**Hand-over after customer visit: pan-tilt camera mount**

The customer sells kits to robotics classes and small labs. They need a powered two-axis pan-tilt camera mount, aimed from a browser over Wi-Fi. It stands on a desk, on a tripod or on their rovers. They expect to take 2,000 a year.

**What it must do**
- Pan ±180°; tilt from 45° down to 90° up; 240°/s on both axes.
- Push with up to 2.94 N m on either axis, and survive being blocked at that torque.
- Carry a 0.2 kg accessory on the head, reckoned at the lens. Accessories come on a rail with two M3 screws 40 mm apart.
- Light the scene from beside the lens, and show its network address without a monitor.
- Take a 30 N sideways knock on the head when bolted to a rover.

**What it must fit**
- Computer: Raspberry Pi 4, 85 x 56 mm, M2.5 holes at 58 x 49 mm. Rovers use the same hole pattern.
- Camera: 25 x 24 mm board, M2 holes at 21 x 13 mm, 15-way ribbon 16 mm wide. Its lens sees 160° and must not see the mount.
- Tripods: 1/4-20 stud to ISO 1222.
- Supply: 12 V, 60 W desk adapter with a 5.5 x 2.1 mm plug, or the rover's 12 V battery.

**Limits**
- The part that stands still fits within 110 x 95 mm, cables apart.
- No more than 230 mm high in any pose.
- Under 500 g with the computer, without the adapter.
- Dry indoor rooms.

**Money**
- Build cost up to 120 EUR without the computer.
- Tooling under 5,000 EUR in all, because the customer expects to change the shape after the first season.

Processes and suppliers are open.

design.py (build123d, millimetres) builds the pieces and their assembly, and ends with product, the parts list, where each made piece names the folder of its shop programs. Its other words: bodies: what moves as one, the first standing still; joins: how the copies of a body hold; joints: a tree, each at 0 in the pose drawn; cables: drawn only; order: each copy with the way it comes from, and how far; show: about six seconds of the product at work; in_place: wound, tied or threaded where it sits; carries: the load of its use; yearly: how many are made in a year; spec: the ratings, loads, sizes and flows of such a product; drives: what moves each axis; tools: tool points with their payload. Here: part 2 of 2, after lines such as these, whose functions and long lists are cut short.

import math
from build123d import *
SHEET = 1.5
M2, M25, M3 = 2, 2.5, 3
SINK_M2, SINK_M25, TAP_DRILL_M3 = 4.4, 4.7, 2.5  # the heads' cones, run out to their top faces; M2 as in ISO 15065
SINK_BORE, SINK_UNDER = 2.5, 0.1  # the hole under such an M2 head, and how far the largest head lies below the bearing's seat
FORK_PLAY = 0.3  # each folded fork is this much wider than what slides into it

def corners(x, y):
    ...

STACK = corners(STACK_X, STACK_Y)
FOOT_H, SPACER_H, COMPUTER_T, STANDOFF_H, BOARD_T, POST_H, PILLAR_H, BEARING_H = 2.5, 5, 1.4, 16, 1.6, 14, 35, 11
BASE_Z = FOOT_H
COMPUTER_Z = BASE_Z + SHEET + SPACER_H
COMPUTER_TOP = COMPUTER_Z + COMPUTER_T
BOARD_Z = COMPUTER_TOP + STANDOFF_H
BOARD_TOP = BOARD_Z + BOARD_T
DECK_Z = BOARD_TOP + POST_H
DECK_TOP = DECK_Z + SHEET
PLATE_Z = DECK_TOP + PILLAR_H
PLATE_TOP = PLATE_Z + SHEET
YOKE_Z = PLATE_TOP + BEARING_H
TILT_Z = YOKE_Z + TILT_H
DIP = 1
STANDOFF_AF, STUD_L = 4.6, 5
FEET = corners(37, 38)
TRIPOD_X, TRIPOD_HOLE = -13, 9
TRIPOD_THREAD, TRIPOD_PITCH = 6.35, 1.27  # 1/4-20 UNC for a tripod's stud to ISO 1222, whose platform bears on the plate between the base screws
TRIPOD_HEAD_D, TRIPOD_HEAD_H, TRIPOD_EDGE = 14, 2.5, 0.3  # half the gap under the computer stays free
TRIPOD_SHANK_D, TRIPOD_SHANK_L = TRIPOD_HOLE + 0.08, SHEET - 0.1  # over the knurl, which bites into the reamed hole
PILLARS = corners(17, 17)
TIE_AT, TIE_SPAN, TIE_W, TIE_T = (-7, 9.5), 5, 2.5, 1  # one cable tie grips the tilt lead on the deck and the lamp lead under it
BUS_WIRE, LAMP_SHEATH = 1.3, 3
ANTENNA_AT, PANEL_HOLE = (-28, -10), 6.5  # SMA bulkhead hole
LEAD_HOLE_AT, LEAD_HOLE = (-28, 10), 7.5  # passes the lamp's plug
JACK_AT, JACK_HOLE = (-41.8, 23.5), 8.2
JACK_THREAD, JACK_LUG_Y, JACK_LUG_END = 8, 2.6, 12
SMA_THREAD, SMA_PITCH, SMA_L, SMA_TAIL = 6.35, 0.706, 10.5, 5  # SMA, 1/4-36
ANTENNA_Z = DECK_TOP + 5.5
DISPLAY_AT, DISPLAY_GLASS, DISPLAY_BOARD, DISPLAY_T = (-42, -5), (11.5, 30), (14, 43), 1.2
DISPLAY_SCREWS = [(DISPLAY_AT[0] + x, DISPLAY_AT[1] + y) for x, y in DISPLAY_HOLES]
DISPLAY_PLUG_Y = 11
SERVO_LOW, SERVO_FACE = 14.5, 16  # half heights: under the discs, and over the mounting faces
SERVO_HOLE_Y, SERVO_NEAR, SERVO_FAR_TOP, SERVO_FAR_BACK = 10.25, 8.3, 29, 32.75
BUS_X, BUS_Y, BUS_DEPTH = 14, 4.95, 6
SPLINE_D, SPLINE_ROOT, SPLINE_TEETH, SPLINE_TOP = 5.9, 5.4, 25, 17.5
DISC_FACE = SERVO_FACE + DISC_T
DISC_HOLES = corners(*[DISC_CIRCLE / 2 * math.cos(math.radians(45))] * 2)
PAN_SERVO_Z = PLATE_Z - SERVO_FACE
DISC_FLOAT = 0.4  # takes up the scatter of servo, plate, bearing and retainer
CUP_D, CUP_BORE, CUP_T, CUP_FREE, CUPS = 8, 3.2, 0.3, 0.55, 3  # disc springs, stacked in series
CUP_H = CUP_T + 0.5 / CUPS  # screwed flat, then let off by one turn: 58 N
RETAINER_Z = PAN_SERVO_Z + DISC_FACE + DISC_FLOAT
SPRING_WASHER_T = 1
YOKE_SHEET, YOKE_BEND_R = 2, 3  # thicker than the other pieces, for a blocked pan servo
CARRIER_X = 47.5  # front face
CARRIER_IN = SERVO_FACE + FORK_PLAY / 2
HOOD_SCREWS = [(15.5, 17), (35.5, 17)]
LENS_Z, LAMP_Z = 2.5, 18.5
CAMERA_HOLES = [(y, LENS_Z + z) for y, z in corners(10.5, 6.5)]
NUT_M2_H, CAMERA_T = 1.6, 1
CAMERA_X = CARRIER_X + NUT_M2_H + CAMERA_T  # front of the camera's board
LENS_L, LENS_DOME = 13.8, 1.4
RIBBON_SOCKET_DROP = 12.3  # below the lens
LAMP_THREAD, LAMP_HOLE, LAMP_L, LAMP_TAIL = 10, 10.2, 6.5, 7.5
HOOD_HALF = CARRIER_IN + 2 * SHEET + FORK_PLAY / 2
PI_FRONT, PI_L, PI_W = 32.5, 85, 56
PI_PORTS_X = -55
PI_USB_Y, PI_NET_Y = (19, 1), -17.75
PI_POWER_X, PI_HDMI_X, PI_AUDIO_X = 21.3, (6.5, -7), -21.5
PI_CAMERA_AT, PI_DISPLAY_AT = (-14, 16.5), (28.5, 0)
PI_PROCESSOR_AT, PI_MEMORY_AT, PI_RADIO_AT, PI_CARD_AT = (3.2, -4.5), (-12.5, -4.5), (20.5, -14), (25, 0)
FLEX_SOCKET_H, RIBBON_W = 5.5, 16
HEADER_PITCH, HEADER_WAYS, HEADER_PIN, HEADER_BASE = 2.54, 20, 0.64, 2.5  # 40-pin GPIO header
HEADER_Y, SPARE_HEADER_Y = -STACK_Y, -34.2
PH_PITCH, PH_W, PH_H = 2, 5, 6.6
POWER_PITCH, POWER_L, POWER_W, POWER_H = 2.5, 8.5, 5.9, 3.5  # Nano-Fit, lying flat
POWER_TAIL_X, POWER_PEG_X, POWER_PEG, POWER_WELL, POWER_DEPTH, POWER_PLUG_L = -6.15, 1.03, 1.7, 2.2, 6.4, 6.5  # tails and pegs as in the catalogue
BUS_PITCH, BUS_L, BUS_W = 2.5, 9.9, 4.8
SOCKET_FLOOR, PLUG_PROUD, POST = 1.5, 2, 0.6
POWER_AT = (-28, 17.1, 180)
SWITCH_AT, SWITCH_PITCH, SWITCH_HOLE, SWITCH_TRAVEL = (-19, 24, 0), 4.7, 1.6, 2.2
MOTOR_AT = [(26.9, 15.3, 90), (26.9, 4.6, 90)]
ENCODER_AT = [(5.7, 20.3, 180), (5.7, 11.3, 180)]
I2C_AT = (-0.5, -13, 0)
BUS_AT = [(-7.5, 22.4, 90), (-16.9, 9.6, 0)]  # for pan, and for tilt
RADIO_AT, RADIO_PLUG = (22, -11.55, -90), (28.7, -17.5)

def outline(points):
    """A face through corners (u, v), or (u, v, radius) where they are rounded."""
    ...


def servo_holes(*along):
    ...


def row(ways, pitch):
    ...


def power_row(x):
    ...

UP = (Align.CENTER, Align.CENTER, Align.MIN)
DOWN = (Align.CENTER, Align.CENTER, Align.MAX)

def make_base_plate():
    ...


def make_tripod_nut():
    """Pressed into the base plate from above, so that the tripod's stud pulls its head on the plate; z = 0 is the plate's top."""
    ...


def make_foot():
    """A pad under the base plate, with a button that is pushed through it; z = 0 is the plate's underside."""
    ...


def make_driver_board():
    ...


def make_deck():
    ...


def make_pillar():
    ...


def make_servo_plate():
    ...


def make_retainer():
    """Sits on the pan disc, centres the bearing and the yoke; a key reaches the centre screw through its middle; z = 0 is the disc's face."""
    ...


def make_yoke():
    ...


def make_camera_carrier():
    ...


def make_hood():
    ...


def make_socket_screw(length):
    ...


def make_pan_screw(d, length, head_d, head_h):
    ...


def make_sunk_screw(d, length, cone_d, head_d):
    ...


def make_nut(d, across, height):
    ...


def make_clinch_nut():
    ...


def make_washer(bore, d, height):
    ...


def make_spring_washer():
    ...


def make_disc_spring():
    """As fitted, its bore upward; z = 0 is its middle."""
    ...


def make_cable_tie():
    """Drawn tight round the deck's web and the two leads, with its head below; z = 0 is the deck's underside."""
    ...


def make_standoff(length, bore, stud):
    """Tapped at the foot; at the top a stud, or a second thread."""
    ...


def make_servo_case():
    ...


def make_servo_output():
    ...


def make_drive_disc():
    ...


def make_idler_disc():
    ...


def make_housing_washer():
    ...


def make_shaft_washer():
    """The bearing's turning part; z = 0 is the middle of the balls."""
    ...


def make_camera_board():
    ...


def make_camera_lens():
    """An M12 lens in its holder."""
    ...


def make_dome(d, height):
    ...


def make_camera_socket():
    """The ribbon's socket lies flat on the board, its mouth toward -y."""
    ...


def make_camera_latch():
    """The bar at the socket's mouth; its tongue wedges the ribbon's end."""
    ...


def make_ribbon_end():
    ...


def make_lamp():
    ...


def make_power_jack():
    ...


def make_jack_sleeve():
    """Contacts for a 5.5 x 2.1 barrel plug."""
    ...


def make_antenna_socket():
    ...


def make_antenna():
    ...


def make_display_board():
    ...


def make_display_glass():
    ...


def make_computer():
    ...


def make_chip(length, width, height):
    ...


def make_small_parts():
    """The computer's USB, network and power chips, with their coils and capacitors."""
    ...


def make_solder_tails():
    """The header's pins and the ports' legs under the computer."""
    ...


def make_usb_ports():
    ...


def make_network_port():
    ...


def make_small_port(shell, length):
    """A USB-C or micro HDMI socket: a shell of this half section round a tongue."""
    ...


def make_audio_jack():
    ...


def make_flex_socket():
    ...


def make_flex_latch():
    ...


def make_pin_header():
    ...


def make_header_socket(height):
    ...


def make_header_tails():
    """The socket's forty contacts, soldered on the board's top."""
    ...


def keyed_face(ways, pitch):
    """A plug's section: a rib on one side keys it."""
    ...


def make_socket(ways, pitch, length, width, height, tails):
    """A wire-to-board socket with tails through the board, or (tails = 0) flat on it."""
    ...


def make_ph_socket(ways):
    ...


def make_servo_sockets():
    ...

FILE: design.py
def make_plug(ways, pitch, height):
    """The plug for a socket of this height, as it sits in it."""
    with BuildPart() as plug:
        extrude(Plane.XY.offset(SOCKET_FLOOR) * keyed_face(ways, pitch), height - SOCKET_FLOOR)
        with Locations((0, 0, height)):
            Box((ways + 1) * pitch - 0.2, 4.2, PLUG_PROUD, align=UP)
        with Locations(*row(ways, pitch)):
            Box(POST - 0.04, POST - 0.04, height - 1.2, align=UP, mode=Mode.SUBTRACT)
            with Locations((0, 0, height + PLUG_PROUD)):
                Box(pitch - 0.6, 1.9, 1, align=DOWN, mode=Mode.SUBTRACT)
    return plug.part


def make_power_socket():
    """Its mouth faces +x; two pegs take the plug's push."""
    with BuildPart() as socket:
        Box(POWER_L, POWER_W, POWER_H, align=UP)
        with Locations((POWER_L / 2 - 1.5, 0, POWER_H)):
            Box(1.4, 1.6, 0.6, align=UP)
        with Locations(*power_row(POWER_PEG_X)):
            Cylinder(POWER_PEG / 2 - 0.05, 2.5, align=DOWN)
        with Locations(*[(x, y, POWER_H / 2) for x, y in power_row(POWER_TAIL_X)]):
            Box(POST, POST, 4.8, align=DOWN)
            Box(2.5, POST, POST, align=(Align.MIN, Align.CENTER, Align.MAX))
        with Locations(*[(x, y, POWER_H / 2) for x, y in power_row(POWER_L / 2)]):
            Box(POWER_DEPTH, POWER_WELL, POWER_WELL, align=(Align.MAX, Align.CENTER, Align.CENTER), mode=Mode.SUBTRACT)
    return socket.part


def make_power_plug():
    """As it sits in its socket, with its latch behind the socket's nose; x = 0 is the socket's mouth."""
    with BuildPart() as plug:
        Box(POWER_PLUG_L, POWER_W, POWER_H, align=(Align.MIN, Align.CENTER, Align.MIN))
        with Locations(*[(x, y, POWER_H / 2) for x, y in power_row(0)]):
            Box(POWER_DEPTH - 0.2, POWER_WELL + 0.04, POWER_WELL, align=(Align.MAX, Align.CENTER, Align.CENTER))
            with Locations((POWER_PLUG_L, 0)):
                Box(2, 1.9, 1.9, mode=Mode.SUBTRACT)
        with BuildSketch(Plane.XZ):
            with Locations((0, POWER_H)):
                add(outline([(1.5, 0), (2.7, 0), (2.7, 1), (6.5, 1.4), (6.5, 2.3), (-3.8, 1.7), (-3.8, 0.9), (-2.9, 0.3), (-2.5, 0.3), (-2.5, 0.8), (1.5, 0.8)]))
        extrude(amount=1.5, both=True)
    return plug.part


def make_power_switch():
    with BuildPart() as switch:
        Box(13, 6.8, 6.5, align=UP)
        with Locations(*[(x, y, 2.2) for x, y in corners(3.6, 3.4)]):
            Box(3.4, 0.8, 1.4, mode=Mode.SUBTRACT)
        with Locations((0, 3.4, 0), (0, -3.4, 0)):
            Box(1.6, 0.8, 3, align=UP, mode=Mode.SUBTRACT)
        with Locations(*row(3, SWITCH_PITCH)):
            Box(1.2, 0.7, 4, align=DOWN)
    return switch.part


def make_switch_knob():
    with BuildPart() as knob:
        Box(3.8, 3.8, 5, align=UP)
        with GridLocations(1, 0, 3, 1):
            with Locations((0, 0, 5)):
                Box(0.4, 3.8, 0.6, mode=Mode.SUBTRACT)
    return knob.part


# ================================================================ places
FLIP = Rot(180, 0, 0)
TILT_AXIS = Pos(0, FORK_PLAY / 2, TILT_Z)  # the drive disc lies on the left arm, and the idler slides out on its boss to meet the right one
HEAD = TILT_AXIS * Rot(0, DIP, 0)
PAN_SERVO = Pos(0, 0, PAN_SERVO_Z)
TILT_SERVO = HEAD * Rot(-90, 0, 0)
TILT_DISCS = TILT_AXIS * Rot(-90, 0, 0)
PAN_DISC, IDLER_DISC = PAN_SERVO * Pos(0, 0, DISC_FLOAT), TILT_DISCS * Pos(0, 0, -FORK_PLAY)
SERVOS, OUTPUTS = (PAN_SERVO, TILT_SERVO), (PAN_SERVO, TILT_DISCS)
FORWARD = Location(Plane.YZ)  # z forward, y up
CAMERA = HEAD * Pos(CAMERA_X, 0, LENS_Z) * FORWARD
CAMERA_SOCKET = CAMERA * Pos(0, -RIBBON_SOCKET_DROP)
LAMP = HEAD * Pos(CARRIER_X, 0, LAMP_Z) * FORWARD
COMPUTER = Pos(0, 0, COMPUTER_TOP)
DISPLAY = Pos(*DISPLAY_AT, DECK_Z)
CARRIER_SCREWS = [(x, y, s) for s, far in ((1, SERVO_FAR_TOP), (-1, SERVO_FAR_BACK)) for x, y in [(SERVO_NEAR, -SERVO_HOLE_Y), *servo_holes(far)]]


def facing(side):
    return Rot(0, 0, 0) if side > 0 else FLIP


def seated(at):
    return Pos(at[0], at[1], BOARD_TOP) * Rot(0, 0, at[2])


def bus_socket(servo, y):
    return servo * Pos(BUS_X, y, BUS_DEPTH - SERVO_FACE) * FLIP * Rot(0, 0, 90)


BUS_PLUGS = [seated(BUS_AT[0]), bus_socket(PAN_SERVO, -BUS_Y), seated(BUS_AT[1]), bus_socket(TILT_SERVO, BUS_Y)]
POWER_PLUG = seated(POWER_AT) * Pos(POWER_L / 2, 0)

if __name__ == "__main__":
    foot, pillar = make_foot(), make_pillar()
    spacer, standoff, post = make_standoff(SPACER_H, 3.8, True), make_standoff(STANDOFF_H, 6, True), make_standoff(POST_H, 6, False)
    m3x5, m3x6, m3x16, spring_washer, disc_spring = make_socket_screw(5), make_socket_screw(6), make_socket_screw(16), make_spring_washer(), make_disc_spring()
    base_screw, deck_screw, hood_screw = make_pan_screw(M25, 4, 5, 2.1), make_pan_screw(M25, 5, 4.5, 0.7), make_sunk_screw(M25, 5, SINK_M25, 4.4)
    servo_screw, sunk_servo_screw = make_pan_screw(M2, 6, 3.3, 1.3), make_sunk_screw(M2, 6, SINK_M2, 3.8)
    display_screw, camera_screw, m2_nut = make_pan_screw(M2, 5, 4, 0.6), make_pan_screw(M2, 8, 4, 1.6), make_nut(M2, 4, NUT_M2_H)
    case, output, disc, servo_sockets = make_servo_case(), make_servo_output(), make_drive_disc(), make_servo_sockets()
    usb_ports, flex_socket, flex_latch = make_usb_ports(), make_flex_socket(), make_flex_latch()
    hdmi_port = make_small_port([(0, 0), (2.3, 0, 0.4), (3.3, 1.2, 0.4), (3.3, 3, 0.6), (0, 3)], 7.5)
    usb_c_port = make_small_port([(0, 0), (4.5, 0, 1.3), (4.5, 3.2, 1.3), (0, 3.2)], 7.4)
    motor_socket, encoder_socket, tails, clinch_nut = make_ph_socket(2), make_ph_socket(6), make_header_tails(), make_clinch_nut()
    board_bus_socket, bus_plug = make_socket(3, BUS_PITCH, BUS_L, BUS_W, BUS_DEPTH, 3.3), make_plug(3, BUS_PITCH, BUS_DEPTH)
    assembly = Compound(children=[
        Pos(0, 0, BASE_Z) * make_base_plate(),  # Base plate-1
        Pos(TRIPOD_X, 0, BASE_Z + SHEET) * make_tripod_nut(),  # Tripod nut-1
        *[Pos(x, y, BASE_Z) * foot for x, y in FEET],  # Foot
        *[Pos(x, y, BASE_Z) * FLIP * base_screw for x, y in STACK],  # Base screw
        *[Pos(x, y, BASE_Z + SHEET) * spacer for x, y in STACK],  # Spacer
        *[Pos(x, y, COMPUTER_TOP) * standoff for x, y in STACK],  # Lower standoff
        *[Pos(x, y, BOARD_TOP) * post for x, y in STACK],  # Upper standoff
        Pos(0, 0, COMPUTER_Z) * make_computer(),  # Computer-1
        *[COMPUTER * Pos(PI_PORTS_X, y) * Rot(0, 0, 180) * usb_ports for y in PI_USB_Y],  # Computer USB ports
        COMPUTER * Pos(PI_PORTS_X, PI_NET_Y) * Rot(0, 0, 180) * make_network_port(),  # Computer network port-1
        COMPUTER * Pos(PI_POWER_X, PI_W / 2 + 1.2) * Rot(0, 0, 90) * usb_c_port,  # Computer power port-1
        *[COMPUTER * Pos(x, PI_W / 2 + 1.4) * Rot(0, 0, 90) * hdmi_port for x in PI_HDMI_X],  # Computer HDMI port
        COMPUTER * Pos(PI_AUDIO_X, PI_W / 2 + 2.5) * Rot(0, 0, 90) * make_audio_jack(),  # Computer audio jack-1
        *[COMPUTER * Pos(*at) * flex_socket for at in (PI_CAMERA_AT, PI_DISPLAY_AT)],  # Computer flex socket
        *[COMPUTER * Pos(*at, FLEX_SOCKET_H - 1) * flex_latch for at in (PI_CAMERA_AT, PI_DISPLAY_AT)],  # Computer flex latch
        COMPUTER * Pos(0, HEADER_Y) * make_pin_header(),  # Computer header-1
        COMPUTER * Pos(*PI_PROCESSOR_AT) * make_chip(15, 15, 2.2),  # Computer processor-1
        COMPUTER * Pos(*PI_MEMORY_AT) * make_chip(10, 14.5, 1),  # Computer memory-1
        COMPUTER * Pos(*PI_RADIO_AT) * make_chip(10.5, 13, 1.8),  # Computer radio-1
        Pos(*PI_CARD_AT, COMPUTER_Z) * FLIP * make_chip(11.5, 12, 1.4),  # Computer card slot-1
        COMPUTER * make_small_parts(),  # Computer small parts-1
        Pos(0, 0, COMPUTER_Z) * make_solder_tails(),  # Computer solder tails-1
        Pos(0, 0, BOARD_Z) * make_driver_board(),  # Driver board-1
        Pos(0, HEADER_Y, BOARD_Z) * make_header_socket(STANDOFF_H - HEADER_BASE),  # Host socket-1
        Pos(0, SPARE_HEADER_Y, BOARD_Z) * make_header_socket(8.5),  # Spare socket-1
        Pos(0, HEADER_Y, BOARD_Z) * tails,  # Host socket tails-1
        Pos(0, SPARE_HEADER_Y, BOARD_Z) * tails,  # Spare socket tails-1
        seated(POWER_AT) * make_power_socket(),  # Power socket-1
        *[seated(at) * motor_socket for at in MOTOR_AT],  # Motor socket
        *[seated(at) * encoder_socket for at in ENCODER_AT],  # Encoder socket
        seated(I2C_AT) * make_ph_socket(4),  # Display socket-1
        *[seated(at) * board_bus_socket for at in BUS_AT],  # Bus socket
        seated(SWITCH_AT) * make_power_switch(),  # Power switch-1
        seated(SWITCH_AT) * Pos(-SWITCH_TRAVEL / 2, 0, 6.5) * make_switch_knob(),  # Switch knob-1
        POWER_PLUG * make_power_plug(),  # Power plug-1
        seated(MOTOR_AT[0]) * make_plug(2, PH_PITCH, PH_H),  # Lamp plug-1
        seated(I2C_AT) * make_plug(4, PH_PITCH, PH_H),  # Display plug-1
        *[place * bus_plug for place in BUS_PLUGS],  # Bus plug
        Pos(0, 0, DECK_Z) * make_deck(),  # Deck-1
        *[Pos(x, y, DECK_TOP) * deck_screw for x, y in STACK],  # Deck screw
        Pos(*TIE_AT, DECK_Z) * make_cable_tie(),  # Cable tie-1
        Pos(*JACK_AT, DECK_TOP) * make_power_jack(),  # Power jack-1
        Pos(*JACK_AT, DECK_TOP) * make_jack_sleeve(),  # Jack contacts-1
        Pos(*JACK_AT, DECK_Z) * FLIP * make_nut(JACK_THREAD, 10, 2),  # Jack nut-1
        Pos(*ANTENNA_AT, DECK_Z) * make_antenna_socket(),  # Antenna socket-1
        Pos(*ANTENNA_AT, DECK_TOP) * make_washer(PANEL_HOLE, 9.2, 0.8),  # Antenna washer-1
        Pos(*ANTENNA_AT, DECK_TOP + 0.8) * make_nut(SMA_THREAD, 8, 2),  # Antenna nut-1
        Pos(*ANTENNA_AT, ANTENNA_Z) * make_antenna(),  # Antenna-1
        DISPLAY * make_display_board(),  # Display board-1
        DISPLAY * make_display_glass(),  # Display glass-1
        *[Pos(x, y, DECK_TOP) * display_screw for x, y in DISPLAY_SCREWS],  # Display screw
        *[Pos(x, y, DECK_Z - DISPLAY_T) * FLIP * m2_nut for x, y in DISPLAY_SCREWS],  # Display nut
        *[Pos(x, y, DECK_TOP) * pillar for x, y in PILLARS],  # Pillar
        *[Pos(x, y, z) * facing(s) * m3x6 for z, s in ((DECK_Z, -1), (PLATE_TOP, 1)) for x, y in PILLARS],  # Pillar screw
        Pos(0, 0, PLATE_Z) * make_servo_plate(),  # Servo plate-1
        *[place * case for place in SERVOS],  # Servo case
        *[place * output for place in OUTPUTS],  # Servo output
        *[bus_socket(place, 0) * servo_sockets for place in SERVOS],  # Servo sockets
        *[place * disc for place in (PAN_DISC, TILT_DISCS)],  # Drive disc
        *[Pos(0, 0, RETAINER_Z + (k + 0.5) * CUP_H) * facing((-1) ** k) * disc_spring for k in range(CUPS)],  # Disc spring
        Pos(0, 0, RETAINER_Z + CUPS * CUP_H) * make_socket_screw(8),  # Preload screw-1
        TILT_DISCS * Pos(0, 0, DISC_FACE) * m3x6,  # Centre screw-1
        IDLER_DISC * make_idler_disc(),  # Idler disc-1
        *[Pos(x, y, PLATE_TOP) * servo_screw for x, y in servo_holes(SERVO_FAR_TOP)],  # Servo screw
        *[TILT_SERVO * Pos(x, y, s * (CARRIER_IN + SHEET)) * facing(s) * servo_screw for x, y, s in CARRIER_SCREWS],  # Servo screw
        *[Pos(x, y, PLATE_TOP - SINK_UNDER) * sunk_servo_screw for x, y in servo_holes(SERVO_NEAR)],  # Sunk servo screw
        Pos(0, 0, PLATE_TOP) * make_housing_washer(),  # Bearing housing washer-1
        Pos(0, 0, PLATE_TOP + BEARING_H / 2) * make_shaft_washer(),  # Bearing shaft washer-1
        Pos(0, 0, RETAINER_Z) * make_retainer(),  # Retainer-1
        Pos(0, 0, YOKE_Z) * make_yoke(),  # Yoke-1
        *[Pos(x, y, YOKE_Z + YOKE_SHEET) * spring_washer for x, y in DISC_HOLES],  # Spring washer
        *[Pos(x, y, YOKE_Z + YOKE_SHEET + SPRING_WASHER_T) * m3x16 for x, y in DISC_HOLES],  # Yoke screw
        *[place * Pos(x, y, s * (DISC_FACE + YOKE_SHEET)) * facing(s) * m3x5 for place, s in ((TILT_DISCS, 1), (IDLER_DISC, -1)) for x, y in DISC_HOLES],  # Disc screw
        HEAD * make_camera_carrier(),  # Camera carrier-1
        *[HEAD * Pos(x, s * CARRIER_IN, z) * Rot(90 * s, 0, 0) * clinch_nut for s in (1, -1) for x, z in HOOD_SCREWS],  # Hood nut
        CAMERA * make_camera_board(),  # Camera board-1
        CAMERA * make_camera_lens(),  # Camera lens-1
        CAMERA * Pos(0, 0, LENS_L) * make_dome(11, LENS_DOME),  # Camera glass-1
        CAMERA_SOCKET * make_camera_socket(),  # Camera socket-1
        CAMERA_SOCKET * make_camera_latch(),  # Camera latch-1
        CAMERA_SOCKET * make_ribbon_end(),  # Ribbon end-1
        *[HEAD * Pos(CAMERA_X, y, z) * FORWARD * camera_screw for y, z in CAMERA_HOLES],  # Camera screw
        *[HEAD * Pos(x, y, z) * FORWARD * m2_nut for x in (CARRIER_X, CARRIER_X - SHEET - NUT_M2_H) for y, z in CAMERA_HOLES],  # Camera nut
        LAMP * make_lamp(),  # Lamp-1
        LAMP * Pos(0, 0, LAMP_L - 0.4) * make_dome(10.3, 1.6),  # Lamp lens-1
        LAMP * Pos(0, 0, -SHEET) * FLIP * make_nut(LAMP_THREAD, 13, 3),  # Lamp nut-1
        HEAD * make_hood(),  # Hood-1
        *[HEAD * Pos(x, s * HOOD_HALF, z) * Rot(-90 * s, 0, 0) * hood_screw for s in (1, -1) for x, z in HOOD_SCREWS],  # Hood screw
    ])


# ================================================================ product
def copies(name, last, first=1):
    return [f"{name}-{k}" for k in range(first, last + 1)]


def thread(male, d, pitch, z0, z1, at=(0, 0)):
    return {"male": male, "d": d, "pitch": pitch, "from": [*at, z0], "to": [*at, z1]}


def bought(name, finish, material, grams, *threads):
    return {"bought": name, "finish": finish, "material": material, "grams": grams, **({"threads": list(threads)} if threads else {})}


def sheet_piece(folder, **more):
    return {"folder": folder, "material": "aluminium 5052-H32", "finish": MATT_BLACK, **more}


def put(names, way, travel):
    return {"put": names, "from": list(way), "travel": travel}


MATT_BLACK, BLACK, CREAM, WHITE, DARK_STEEL = "#323235 anodised aluminium", "#1c1c1e plastic", "#ece4d0 plastic", "white plastic", "blackened steel"
RED, BLUE = "#d0353c plastic", "#8fbbe4 plastic"
SERVO = "ST3215 serial bus servo 12 V 2.7 A, 30 kg cm, 345:1 gears, 12-bit magnetic encoder"
PI = "Raspberry Pi 4 Model B single-board computer 5 V 3 A"
BEARING = "thrust ball bearing 51105, 25 x 42 x 11"
CAMERA_UNIT = "camera module OV5647, 5 MP, 160 degree lens, 3.3 V"
LAMP_UNIT = "LED lamp 12 V 1.5 W, M10x1 threaded body"
DISPLAY_UNIT = "OLED display module 0.91 inch, I2C, 3.3 V"
JACK = "high-current DC panel jack 5.5 x 2.1, 12 V 10 A, M8 thread"
SWITCH = "slide switch SS12D06, 12 V 6 A"
DISC_THREADS = lambda s: [thread(False, M3, 0.5, s * SERVO_FACE, s * DISC_FACE, at) for at in DISC_HOLES]
ABOVE, BELOW, LEFT, RIGHT, BEHIND = (0, 0, 1), (0, 0, -1), (0, 1, 0), (0, -1, 0), (-1, 0, 0)
AHEAD, HEAD_UP = Vector(1, 0, 0).rotate(Axis.Y, DIP), Vector(0, 0, 1).rotate(Axis.Y, DIP)
COMPUTER_PARTS = ["Computer-1", *copies("Computer USB ports", 2), "Computer network port-1", "Computer power port-1", *copies("Computer HDMI port", 2), "Computer audio jack-1",
                  *copies("Computer flex socket", 2), *copies("Computer flex latch", 2), "Computer header-1", "Computer processor-1", "Computer memory-1", "Computer radio-1",
                  "Computer card slot-1", "Computer small parts-1", "Computer solder tails-1"]
TOP_SOCKETS = ["Power socket-1", *copies("Motor socket", 2), *copies("Encoder socket", 2), "Display socket-1", *copies("Bus socket", 2)]
CAMERA_PARTS = ["Camera board-1", "Camera lens-1", "Camera glass-1", "Camera socket-1", "Camera latch-1"]
PLUGGED = [("Power plug-1", "Power socket-1"), ("Lamp plug-1", "Motor socket-1"), ("Display plug-1", "Display socket-1"), ("Bus plug-1", "Bus socket-1"),
           ("Bus plug-2", "Servo sockets-1"), ("Bus plug-3", "Bus socket-2"), ("Bus plug-4", "Servo sockets-2")]


# ================================================================ cables
UNDER_DECK = DECK_Z - 0.85
OVER_USB = BOARD_TOP + 6.3  # the power wires pass above the plugs of the board's USB-C ports
MINUS_WAY = [(-50.5, 6, OVER_USB), (-50.5, -20.6, OVER_USB), (-24, -20.6, OVER_USB), (-14, -30.5, 33), (-3, -30.5, 33), (-3, -17, 33.2), (-40, -16.5, OVER_USB), (-41, 14, OVER_USB)]

PLUS_WAY = [(-48.5, 5, OVER_USB), (-46.5, -19, OVER_USB), (-24, -19, OVER_USB), (-14, -28.7, 34.5), (-4.8, -28.7, 34.3), (-4.8, -15.3, 34.8), (-42, -14.8, OVER_USB), (-43, 10, OVER_USB)]
SHEATH_END = (3, 11, DECK_Z - LAMP_SHEATH / 2)
LAMP_BEND = 3.5 * LAMP_SHEATH
LAMP_WAVE = [(36, 0, LAMP_Z), (21, -11, 19), (6, 32, 22), (-12, -19, 23), (-19, -21, 23)]  # the lamp lead's spare length for the ends of the pan lies loose under the roof


def station(body, point, way, place=Location()):
    return [body, [round(v, 2) for v in (place * Pos(point)).position], [round(v, 3) for v in (place * Pos(Vector(way).normalized())).position - place.position]]


def run(body, points, radius, place=Location()):
    """Stations along straight runs with round bends."""
    path = FilletPolyline(*points, radius=radius)
    stops = [(edge, t) for edge in path.order_edges() if edge.length > 0.5 for t in ((0, 0.5) if edge.geom_type == GeomType.CIRCLE and edge.length > 3 else (0,))]
    return [station(body, edge @ t, edge % t, place) for edge, t in (*stops, (path, 1))]


def cable(d, finish, *stretches):
    return {"d": d, "finish": finish, "through": [s for stretch in stretches for s in stretch]}


def on_base(*stops):
    return [station("base", point, way) for point, way in stops]


def contact(plug, height, pitch, k):
    """Where wire k, counted from the middle, enters a plug."""
    return (plug * Pos(k * pitch, 0, height + PLUG_PROUD - 0.8)).position


def power_wire(k, way, finish):
    """From the power plug, folded along the right side under the deck, to the jack's lugs, where it is soldered once the jack is in."""
    start = (POWER_PLUG * Pos(POWER_PLUG_L - 0.8, k * POWER_PITCH, POWER_H / 2)).position
    lug = (JACK_AT[0] + 2 * k * JACK_LUG_Y, JACK_AT[1] - 1, DECK_TOP - JACK_LUG_END + 1.5)
    return cable(1.6, finish, run("base", [start, (-48 + 3 * k, start.Y, start.Z), *way, lug], 4.9))


def pan_lead(k, finish):
    """From the board's left edge, round the front under the deck, and up through its window to the pan servo."""
    start, end, o = contact(BUS_PLUGS[0], BUS_DEPTH, BUS_PITCH, k), contact(BUS_PLUGS[1], BUS_DEPTH, BUS_PITCH, k), 1.4 * k
    return cable(BUS_WIRE, finish, run("base", [start, (start.X, start.Y, 40), (8 + 0.4 * o, 20 + o, 37.6), (24 + o, 7 + 0.5 * o, 37), (24 + o, end.Y, 37), (end.X, end.Y, 37), end], 4))


def tilt_lead(k):
    """From the board up through the deck's window, back over the deck and through the tie, in a free loop, and through the yoke to the tilt servo."""
    start, end, o = contact(BUS_PLUGS[2], BUS_DEPTH, BUS_PITCH, -k), contact(BUS_PLUGS[3], BUS_DEPTH, BUS_PITCH, -k), k * BUS_WIRE
    y, z = TIE_AT[1] + o, DECK_TOP + BUS_WIRE / 2
    return cable(BUS_WIRE, "black rubber",
                 run("base", [start, (start.X, start.Y, 39.3), (start.X, -4 - o, 39.3), (8 + o, -4 - o, 40.5), (8 + o, y, z), (TIE_AT[0] - TIE_W, y, z)], 4),
                 on_base(((-25, 3.5 + o, 46.3), (-1, -0.25, 0.1)), ((-45, 1 + o, 47.3), (-1, -0.25, -0.1)), ((-68 - o, -24, 36), (-0.2, -1, 0.15)), ((-64 - o, -34, 54), (0.35, 0, 1))),
                 [station("yoke", (-11, -6 + 0.5 * o, 98.5 + 0.9 * o), (1, 0.3, 0.35)), station("yoke", (7.5 - 0.8 * o, -16 + 0.8 * o, 114 + 0.6 * o), (0.25, -0.75, 0.7))],
                 [station("head", end + Vector(-0.3, -1, -0.9) * (5.6 - o), (0.45, 0.1, 0.9)), station("head", end + Vector(-0.06, -0.68, -0.25) * (5.6 - o), (0.2, 0.75, 0.65)),
                  station("head", end, LEFT)])


def lamp_lead():
    """The sheathed pair from the lamp, in a wave under the roof and a free loop to the hole in the deck, and on under the deck through the tie, which grips it 250 from the lamp."""
    z = SHEATH_END[2]
    return cable(LAMP_SHEATH, "black rubber",
                 run("head", [(CARRIER_X - LAMP_TAIL, 0, LAMP_Z), *LAMP_WAVE], LAMP_BEND, HEAD),
                 on_base(((-35, -17, 149), (-0.6, 0.55, -1)), ((-45.5, 5, 112), (0, 0.4, -1)), ((-41.5, 11, 72), (0.15, -0.1, -1)),
                         ((*LEAD_HOLE_AT, DECK_Z + 0.2), (1, 0.2, -0.85)), ((-19, 12.3, z - 1), (1, 0.05, 0.1)), ((*TIE_AT, z), (1, -0.15, 0)), (SHEATH_END, (1, 0.3, 0))))


def lamp_wire(k, finish):
    """Its two cores, on from there to the lamp's plug, in a loop that lets the deck be lifted aside."""
    end, (x, y, z), o = contact(seated(MOTOR_AT[0]), PH_H, PH_PITCH, k), SHEATH_END, 1.2 * k
    return cable(1, finish, run("base", [(x, y + o, z), (10, 12.5 + o, UNDER_DECK), (21.5 + o, 11 + o, UNDER_DECK), (21.5 + o, -10 + o, UNDER_DECK), (30 - o, -10 + o, UNDER_DECK),
                                         (30 - o, 4, UNDER_DECK), (end.X, end.Y, 40.2 - o), end], 3.1))


def display_wire(k, finish):
    end, o = contact(seated(I2C_AT), PH_H, PH_PITCH, k), 1.15 * k
    x, y = DISPLAY_AT[0] - 3, DISPLAY_AT[1] + DISPLAY_PLUG_Y + k * HEADER_PITCH
    return cable(1.1, finish, run("base", [(x, y, DECK_Z - DISPLAY_T), (x, y, 36.3), (-53 - o, y - 4, 36.8 + o), (-51, -20.5, 37.4 + o), (-24, -20, 37.4 + o), (-13, -23.5, 38.5 + o),
                                           (end.X, -23 - o, 40), (end.X, end.Y, 40), end], 3.4))


def antenna_coax():
    x, y = ANTENNA_AT
    return cable(1.1, "black rubber", run("base", [(x, y, DECK_Z - SMA_TAIL), (x, y, 33.4), (-19, -12, 33.6), (-9, -19.5, 38), (4, -20.5, 31.6), (22, -20.5, 31.6), (*RADIO_PLUG, 31.6)], 3.4))


def ribbon_wire(y):
    """The flat camera ribbon runs back under the carrier, over the servo, and in a long loop to the computer."""
    x, socket = CAMERA_X + 0.5, PI_CAMERA_AT[1] + y
    return cable(0.9, "#58585e plastic",
                 run("head", [(x, y, LENS_Z - RIBBON_SOCKET_DROP - 2), (x, y, -17), (43.5, y, -16.6), (38, y, -12), (38, y, 13.3), (22, y, 13.8)], 2.9, HEAD),
                 [station("head", (2, y, 17.2), (-1, 0, -0.2), HEAD)],
                 on_base(((-44, y - 6, 111), (-0.55, 0, -0.85)), ((-81, 2 + y, 62.5), (-1, 0.25, -0.75)), ((-122, 11 + y, 18), (0, 0, -1)), ((-101, 12 + y, 1), (1, 0, 0)),
                         ((-56, 13.5 + y, 27.2), (1, 0, 0.1)), ((-39, 13.5 + y, 27.2), (1, 0, -0.1)), ((-30, 13.5 + y, 24.8), (1, 0, -0.15)),
                         ((PI_CAMERA_AT[0], socket, COMPUTER_TOP + FLEX_SOCKET_H + 1.5), BELOW), ((PI_CAMERA_AT[0], socket, COMPUTER_TOP + 2), BELOW)))


def servo_parts(k):
    return [f"Servo case-{k}", f"Servo output-{k}", f"Servo sockets-{k}"]


product = {
    "name": "Two-axis pan-tilt camera module",
    "yearly": 2000,
    "pieces": {
        "Base plate": sheet_piece("base_plate"),
        "Tripod nut": {"folder": "tripod_nut", "material": "free-cutting steel 11SMnPb30", "finish": DARK_STEEL,
                       "threads": [thread(False, TRIPOD_THREAD, TRIPOD_PITCH, TRIPOD_HEAD_H, -TRIPOD_SHANK_L)]},
        "Deck": sheet_piece("deck"),
        "Servo plate": sheet_piece("servo_plate"),
        "Yoke": sheet_piece("yoke"),
        "Camera carrier": sheet_piece("camera_carrier"),
        "Hood": sheet_piece("hood"),
        "Pillar": {"folder": "pillar", "material": "aluminium 6061-T6", "finish": "aluminium"},
        "Retainer": {"folder": "retainer", "material": "aluminium 6061-T6", "finish": MATT_BLACK},
        "Foot": {"folder": "foot", "material": "silicone", "finish": WHITE},
        "Driver board": {"folder": "driver_board", "material": "FR4", "finish": BLACK},
        "Servo case": bought(SERVO, "#3a3a3e plastic", "PA6-GF30", 51),
        "Servo output": bought(SERVO, "steel", "steel", 3, thread(False, M3, 0.5, SPLINE_TOP, SPLINE_TOP - 6.5)),
        "Servo sockets": bought(SERVO, CREAM, "PA6", 1),
        "Drive disc": bought("servo horn, aluminium disc, 25T spline, 4 x M3 on 14", "aluminium", "aluminium 6061-T6", 1.8, *DISC_THREADS(1)),
        "Idler disc": bought("servo idler horn, aluminium disc, 6 bore, 4 x M3 on 14", "aluminium", "aluminium 6061-T6", 1.7, *DISC_THREADS(-1)),
        "Bearing housing washer": bought(BEARING, "steel", "bearing steel 100Cr6", 19.5),
        "Bearing shaft washer": bought(BEARING, "steel", "bearing steel 100Cr6", 36.5),
        "Disc spring": bought(f"disc spring {CUP_D} x {CUP_BORE} x {CUP_T}, free height {CUP_FREE}", DARK_STEEL, "spring steel", 0.1),
        "Computer": bought(PI, "#2f8a55 plastic", "FR4", 14.8),
        "Computer USB ports": bought(PI, "steel", "steel", 5.5),
        "Computer network port": bought(PI, "steel", "steel", 6),
        "Computer power port": bought(PI, "steel", "steel", 0.8),
        "Computer HDMI port": bought(PI, "steel", "steel", 0.6),
        "Computer audio jack": bought(PI, BLACK, "PA6", 0.9),
        "Computer flex socket": bought(PI, CREAM, "PA6", 0.5),
        "Computer flex latch": bought(PI, BLACK, "PA6", 0.1),
        "Computer header": bought(PI, BLACK, "PA6", 3),
        "Computer processor": bought(PI, "steel", "copper", 2.5),
        "Computer memory": bought(PI, BLACK, "epoxy", 0.4),
        "Computer radio": bought(PI, "steel", "steel", 0.8),
        "Computer card slot": bought(PI, "steel", "steel", 0.7),
        "Computer small parts": bought(PI, BLACK, "epoxy", 0.8),
        "Computer solder tails": bought(PI, "steel", "brass", 0.4),
        "Camera board": bought(CAMERA_UNIT, BLACK, "FR4", 1.6),
        "Camera lens": bought(CAMERA_UNIT, BLACK, "ABS", 5),
        "Camera glass": bought(CAMERA_UNIT, "#27303f plastic", "glass", 0.3),
        "Camera socket": bought(CAMERA_UNIT, CREAM, "PA6", 0.4),
        "Camera latch": bought(CAMERA_UNIT, BLACK, "PA6", 0.1),
        "Ribbon end": bought("flat flexible cable, 15 ways, 1.0 pitch: its stiffened end", "#22365e plastic", "PET", 0.05),
        "Lamp": bought(LAMP_UNIT, MATT_BLACK, "aluminium 6061-T6", 4, thread(True, LAMP_THREAD, 1, 0, -LAMP_TAIL)),
        "Lamp lens": bought(LAMP_UNIT, "#e6e68a plastic", "acrylic", 0.2),
        "Lamp nut": bought("panel nut M10x1, 13 across flats", DARK_STEEL, "steel", 1.6, thread(False, LAMP_THREAD, 1, 0, 3)),
        "Display board": bought(DISPLAY_UNIT, "#1f4f8f plastic", "FR4", 1.8),
        "Display glass": bought(DISPLAY_UNIT, "#2b2933 plastic", "glass", 1.2),
        "Power jack": bought(JACK, BLACK, "PA6", 1, thread(True, JACK_THREAD, 0.75, 0, -7.5)),
        "Jack contacts": bought(JACK, "chrome", "brass", 1.2),
        "Jack nut": bought("panel nut M8x0.75, 10 across flats", "steel", "steel", 0.6, thread(False, JACK_THREAD, 0.75, 0, 2)),
        "Antenna socket": bought("SMA bulkhead socket with U.FL coax lead", "gold", "brass", 3, thread(True, SMA_THREAD, SMA_PITCH, 0, SMA_L)),
        "Antenna washer": bought("SMA lock washer 6.5 x 9.2", "gold", "brass", 0.2),
        "Antenna nut": bought("SMA panel nut 1/4-36", "gold", "brass", 0.4, thread(False, SMA_THREAD, SMA_PITCH, 0, 2)),
        "Antenna": bought("stub antenna 2.4 GHz, SMA", "#2c2c2f plastic", "TPE", 4, thread(False, SMA_THREAD, SMA_PITCH, 0, DECK_Z + SMA_L - ANTENNA_Z)),
        "Host socket": bought("pin socket 2 x 20, 2.54 pitch, 13.5 high", BLACK, "PA6", 5),
        "Spare socket": bought("pin socket 2 x 20, 2.54 pitch, 8.5 high", BLACK, "PA6", 3.5),
        "Host socket tails": bought("pin socket 2 x 20, 2.54 pitch, 13.5 high", "steel", "brass", 0.6),
        "Spare socket tails": bought("pin socket 2 x 20, 2.54 pitch, 8.5 high", "steel", "brass", 0.6),
        "Power socket": bought("Nano-Fit right-angle socket 105313, 2 ways, 2.5 pitch, 8 A", WHITE, "PA6", 0.4),
        "Motor socket": bought("PH socket, 2 ways, 2.0 pitch, surface mount", CREAM, "PA6", 0.3),
        "Encoder socket": bought("PH socket, 6 ways, 2.0 pitch, surface mount", CREAM, "PA6", 0.6),
        "Display socket": bought("PH socket, 4 ways, 2.0 pitch, surface mount", CREAM, "PA6", 0.4),
        "Bus socket": bought("5267 socket, 3 ways, 2.5 pitch, 3 A", CREAM, "PA6", 0.3),
        "Power plug": bought("Nano-Fit latching plug 105307, 2 ways, 2.5 pitch, 8 A", WHITE, "PA6", 0.4),
        "Lamp plug": bought("PH plug, 2 ways, 2.0 pitch", WHITE, "PA6", 0.1),
        "Display plug": bought("PH plug, 4 ways, 2.0 pitch", WHITE, "PA6", 0.2),
        "Bus plug": bought("5264 plug, 3 ways, 2.5 pitch, 3 A", WHITE, "PA6", 0.3),
        "Cable tie": bought("cable tie 2.5 x 100, cut short", BLACK, "PA6", 0.15),
        "Power switch": bought(SWITCH, "steel", "steel", 1.3),
        "Switch knob": bought(SWITCH, BLACK, "PA6", 0.1),
        "Spacer": bought("hex standoff M2.5 x 5, male-female", "brass", "brass", 0.8, thread(False, M25, 0.45, 0, 3.8), thread(True, M25, 0.45, SPACER_H, SPACER_H + STUD_L)),
        "Lower standoff": bought("hex standoff M2.5 x 16, male-female", "brass", "brass", 2.4, thread(False, M25, 0.45, 0, 6), thread(True, M25, 0.45, STANDOFF_H, STANDOFF_H + STUD_L)),
        "Upper standoff": bought("hex standoff M2.5 x 14, female-female", "brass", "brass", 1.7, thread(False, M25, 0.45, 0, 6), thread(False, M25, 0.45, POST_H, POST_H - 6)),
        "Base screw": {"bought": "ISO7045 M2.5x4", "finish": DARK_STEEL},
        "Deck screw": bought("wafer head screw M2.5x5, cross recess", DARK_STEEL, "steel", 0.25, thread(True, M25, 0.45, 0, -5)),
        "Display screw": bought("wafer head screw M2x5, cross recess", DARK_STEEL, "steel", 0.17, thread(True, M2, 0.4, 0, -5)),
        "Display nut": {"bought": "ISO4032 M2"},
        "Pillar screw": {"bought": "ISO4762 M3x6", "finish": DARK_STEEL},  # 1.5 d of thread in the aluminium pillars
        "Disc screw": {"bought": "ISO4762 M3x5", "finish": DARK_STEEL},  # these and the centre screw go in with threadlocker
        "Centre screw": {"bought": "ISO4762 M3x6", "finish": DARK_STEEL},
        "Preload screw": {"bought": "ISO4762 M3x8", "finish": DARK_STEEL},  # with a locking patch; set through the retainer once the yoke is screwed down
        "Yoke screw": {"bought": "ISO4762 M3x16", "finish": DARK_STEEL},
        "Spring washer": bought("spring lock washer DIN 7980 M3", "steel", "spring steel", 0.1),
        "Servo screw": bought("self-tapping pan head screw 2x6, cross recess", DARK_STEEL, "steel", 0.2, thread(True, M2, -0.6, 0, -6)),
        "Sunk servo screw": bought("self-tapping countersunk screw 2x6, cross recess", DARK_STEEL, "steel", 0.15, thread(True, M2, -0.6, (M2 - SINK_M2) / 2, -6)),
        "Hood screw": bought("small-head countersunk screw M2.5x5, head 4.4, cross recess", DARK_STEEL, "steel", 0.2, thread(True, M25, 0.45, -1.1, -5)),
        "Hood nut": {"bought": "CLINCH M2.5"},
        "Camera screw": bought("nylon pan head screw M2x8, cross recess", BLACK, "PA6", 0.05, thread(True, M2, 0.4, 0, -8)),
        "Camera nut": bought("nylon hexagon nut M2", BLACK, "PA6", 0.02, thread(False, M2, 0.4, 0, NUT_M2_H)),
    },
    "bodies": {
        "base": [],
        "yoke": ["Yoke-1", "Retainer-1", "Bearing shaft washer-1", *copies("Servo output", 2), *copies("Drive disc", 2), *copies("Disc spring", CUPS), "Preload screw-1", "Centre screw-1",
                 "Idler disc-1", *copies("Spring washer", 4), *copies("Yoke screw", 4), *copies("Disc screw", 8)],
        "head": ["Servo case-2", "Servo sockets-2", "Bus plug-4", "Camera carrier-1", *copies("Servo screw", 8, 3), *CAMERA_PARTS, "Ribbon end-1",
                 *copies("Camera screw", 4), *copies("Camera nut", 8), "Lamp-1", "Lamp lens-1", "Lamp nut-1", "Hood-1", *copies("Hood screw", 4), *copies("Hood nut", 4)],
    },
    "joins": [*[[name, "Base plate-1", "snap"] for name in copies("Foot", 4)],
              ["Tripod nut-1", "Base plate-1", "press"], ["Cable tie-1", "Deck-1", "tie"],
              *[[name, "Camera carrier-1", "press"] for name in copies("Hood nut", 4)],
              *[[name, "Driver board-1", "solder"] for name in (*TOP_SOCKETS, "Host socket-1", "Spare socket-1", "Host socket tails-1", "Spare socket tails-1", "Power switch-1")],
              *[[name, "Computer-1", "solder"] for name in COMPUTER_PARTS[1:] if "latch" not in name],
              *[[f"Computer flex latch-{k}", f"Computer flex socket-{k}", "press"] for k in (1, 2)],  # a wedge that is lifted to free the ribbon
              ["Camera latch-1", "Camera socket-1", "press"], ["Ribbon end-1", "Camera latch-1", "press"],  # the same
              ["Jack contacts-1", "Power jack-1", "press"], ["Camera socket-1", "Camera board-1", "solder"],
              ["Camera lens-1", "Camera board-1", "glue"],
              ["Camera glass-1", "Camera lens-1", "glue"],
              ["Lamp lens-1", "Lamp-1", "glue"], ["Display glass-1", "Display board-1", "glue"],
              ["Bearing housing washer-1", "Servo plate-1", "rests"],  # the preload holds it down, and the balls centre it in its groove
              ["Bearing shaft washer-1", "Yoke-1", "glue"],  # a thin film on its upper face, which cures under the preload
              *[[plug, socket, "press"] for plug, socket in PLUGGED]],  # held by their contacts and latches, and pulled by hand
    "joints": [
        {"name": "pan", "type": "hinge", "on": "base", "moves": "yoke", "at": [0, 0, PLATE_Z], "axis": [0, 0, 1], "range": [-180, 180]},
        {"name": "tilt", "type": "hinge", "on": "yoke", "moves": "head", "at": [0, 0, TILT_Z], "axis": [0, -1, 0], "range": [-45 + DIP, 90 + DIP]},
    ],
    "drives": [{"joint": joint, "by": [f"Servo case-{k}", f"Servo output-{k}"], "rated": 0.98, "peak": 2.94, "speed": 240, "brake": False} for k, joint in ((1, "pan"), (2, "tilt"))],
    "tools": [{"on": "Camera lens-1", "at": list((CAMERA * Pos(0, 0, LENS_L + LENS_DOME)).position), "payload_kg": 0.2}],  # an estimate for an accessory on the roof, taken at the lens
    "carries": [{"on": ["Hood-1"], "newtons": 2}],
    "order": [
        {"put": ["Base plate-1"]},
        put(["Tripod nut-1"], ABOVE, 8),
        put(copies("Foot", 4), BELOW, 8),
        put(copies("Spacer", 4), ABOVE, 10),
        put(copies("Base screw", 4), BELOW, 10),
        put(COMPUTER_PARTS, ABOVE, 30),
        put(copies("Lower standoff", 4), ABOVE, 25),
        {"group": "driver", "steps": [
            {"put": ["Driver board-1"]},
            put(TOP_SOCKETS, ABOVE, 12),
            put(["Power switch-1", "Switch knob-1"], ABOVE, 12),
            put(["Host socket-1", "Host socket tails-1"], BELOW, 12),
            put(["Spare socket-1", "Spare socket tails-1"], BELOW, 12)]},
        put(["@driver"], ABOVE, 35),
        put(copies("Upper standoff", 4), ABOVE, 20),
        {"group": "pan drive", "steps": [
            {"put": servo_parts(1)},
            put(["Servo plate-1"], ABOVE, 12),
            put([*copies("Servo screw", 2), *copies("Sunk servo screw", 2)], ABOVE, 12),
            put(["Drive disc-1"], ABOVE, 10),
            *[put([name], ABOVE, 8) for name in copies("Disc spring", CUPS)],
            put(["Preload screw-1"], ABOVE, 14),
            put(["Bus plug-2"], BELOW, 12)]},
        {"group": "tilt drive", "steps": [
            {"put": servo_parts(2)},
            put(["Drive disc-2"], LEFT, 10),
            put(["Idler disc-1"], RIGHT, 10)]},
        {"group": "camera", "steps": [
            {"put": CAMERA_PARTS},
            put(["Ribbon end-1"], -HEAD_UP, 6),
            put(copies("Camera screw", 4), AHEAD, 25),
            put(copies("Camera nut", 4), -AHEAD, 10)]},
        {"group": "carrier", "steps": [
            {"put": ["Camera carrier-1"]},
            put(copies("Hood nut", 2), RIGHT, 5),
            put(copies("Hood nut", 4, 3), LEFT, 5),
            put(["Lamp-1", "Lamp lens-1"], AHEAD, 15),
            put(["Lamp nut-1"], -AHEAD, 45),
            put(["@camera"], AHEAD, 20),
            put(copies("Camera nut", 8, 5), -AHEAD, 45)]},
        {"group": "tower", "steps": [  # all that stands on the deck, with its leads threaded and tied
            {"put": ["Deck-1"]},
            put(["Power jack-1", "Jack contacts-1"], ABOVE, 20),
            put(["Jack nut-1"], BELOW, 15),
            put(["Antenna socket-1"], BELOW, 15),
            put(["Antenna washer-1"], ABOVE, 12),
            put(["Antenna nut-1"], ABOVE, 12),
            put(["Display board-1", "Display glass-1"], BELOW, 15),
            put(copies("Display screw", 2), ABOVE, 10),
            put(copies("Display nut", 2), BELOW, 15),
            put(copies("Pillar", 4), ABOVE, 15),
            put(copies("Pillar screw", 4), BELOW, 15),
            {"put": ["Cable tie-1"], "in_place": "tied"},  # left slack, and drawn tight from below when both leads lie in it
            put(["@pan drive"], ABOVE, 45),
            put(copies("Pillar screw", 8, 5), ABOVE, 10),
            put(["Retainer-1"], ABOVE, 15),
            put(["Bearing housing washer-1", "Bearing shaft washer-1"], ABOVE, 20),
            put(["Yoke-1"], ABOVE, 15),
            put(copies("Spring washer", 4), ABOVE, 60),
            put(copies("Yoke screw", 4), ABOVE, 70),  # they draw the disc up to the retainer; the preload is set next
            put(["@tilt drive"], ABOVE, 30),  # the discs' chamfers lead in
            put(copies("Disc screw", 4), LEFT, 10),
            put(copies("Disc screw", 8, 5), RIGHT, 10),
            put(["Centre screw-1"], LEFT, 12),
            {"put": ["@carrier"], "path": [list(AHEAD * 5.5), list(HEAD_UP * 1.05), list(AHEAD * 3.5), list(HEAD_UP * 1), list(AHEAD * 32)]},  # the servo's rounded nose leads in
            put(copies("Servo screw", 5, 3), LEFT, 12),
            put(copies("Servo screw", 8, 6), RIGHT, 12),
            {"put": ["Hood-1"], "path": [list(HEAD_UP * 1.5), list(AHEAD * 85)]},  # from the front, so that the carrier's bends lead in
            put(copies("Hood screw", 2), LEFT, 10),
            put(copies("Hood screw", 4, 3), RIGHT, 10),
            put(["Bus plug-4"], RIGHT, 12)]},
        put(["Bus plug-1", "Bus plug-3", "Display plug-1", "Lamp plug-1"], ABOVE, 15),  # into the open board, while the tower is held beside it on their spare length
        put(["@tower"], ABOVE, 30),
        put(copies("Deck screw", 4), ABOVE, 12),
        put(["Power plug-1"], BEHIND, 25),
        put(["Antenna-1"], ABOVE, 10),
    ],
    # Rails:  12 V: jack (10 A), 20 AWG wires, J1 (8 A), fuse F1 (8 A), polarity guard Q1, main switch Q2, shunt. All bear the peak of 7.4 A: servos 5.4, converter 1.9, lamp 0.125.
    #         The slide switch carries only the gate current of Q1 and Q2; it cuts everything, drives included, and there is no stop button.
    #         5.1 V, 5 A from the board's converter U3: 3 A to the computer through the 40-pin header, 0.8 A to U4, 0.3 A to the lidar socket.
    #         3.3 V, 0.8 A from U4, to controller, sensors and display.
    # Pan servo (motor 0.9 A rated and 2.7 A stalled, its driver and encoder inside; no brake): 12 V through fuse F2 (3 A) and the serial bus from J2 (3 A), by the pan lead.
    # Tilt servo (the same): through F3 (3 A) from J3 (3 A), by the tilt lead, so that no plug carries two motors.
    # Lamp (0.125 A): channel A of U6 at J4, by the lamp lead.   Display: I2C at J8, by four wires.   Antenna: the controller's U.FL socket, by the coax.
    # Camera: the computer's camera socket, by the ribbon.   Inertial sensor, compass and current monitor: on the board's I2C.
    "cables": [power_wire(0.5, MINUS_WAY, "black rubber"), power_wire(-0.5, PLUS_WAY, RED),
               *[pan_lead(k, finish) for k, finish in ((-1, "black rubber"), (0, RED), (1, WHITE))], *[tilt_lead(k) for k in (-1, 0, 1)],
               lamp_lead(), lamp_wire(-0.5, RED), lamp_wire(0.5, "black rubber"),
               *[display_wire(k, finish) for k, finish in ((-1.5, WHITE), (-0.5, BLUE), (0.5, WHITE), (1.5, BLUE))],
               antenna_coax(), *[ribbon_wire(y) for y, _ in row(15, 1)]],
    "show": [
        {"move": {"pan": -70, "tilt": -20}, "seconds": 1.1},
        {"light": True, "seconds": 0.4},
        {"move": {"pan": 110, "tilt": 15}, "seconds": 1.8},
        {"move": {"pan": 30, "tilt": 85}, "seconds": 1.1},
        {"move": {"pan": -25, "tilt": -40}, "seconds": 1.1},
        {"move": {"pan": 0, "tilt": 0}, "seconds": 0.7},
    ],
    "spec": {"grams": 445, "volts": 12, "watts": 60, "size": [120, 85, 166], "mates": [["Tripod nut-1", "1/4-20"]],
             "loads": [*[{"joint": joint, "newton_metres": 2.94} for joint in ("pan", "tilt")], {"on": "Hood-1", "newtons": 30, "way": list(LEFT)}]},  # stalled servos; a knock on the unit when its four standoffs are bolted to a rover
}
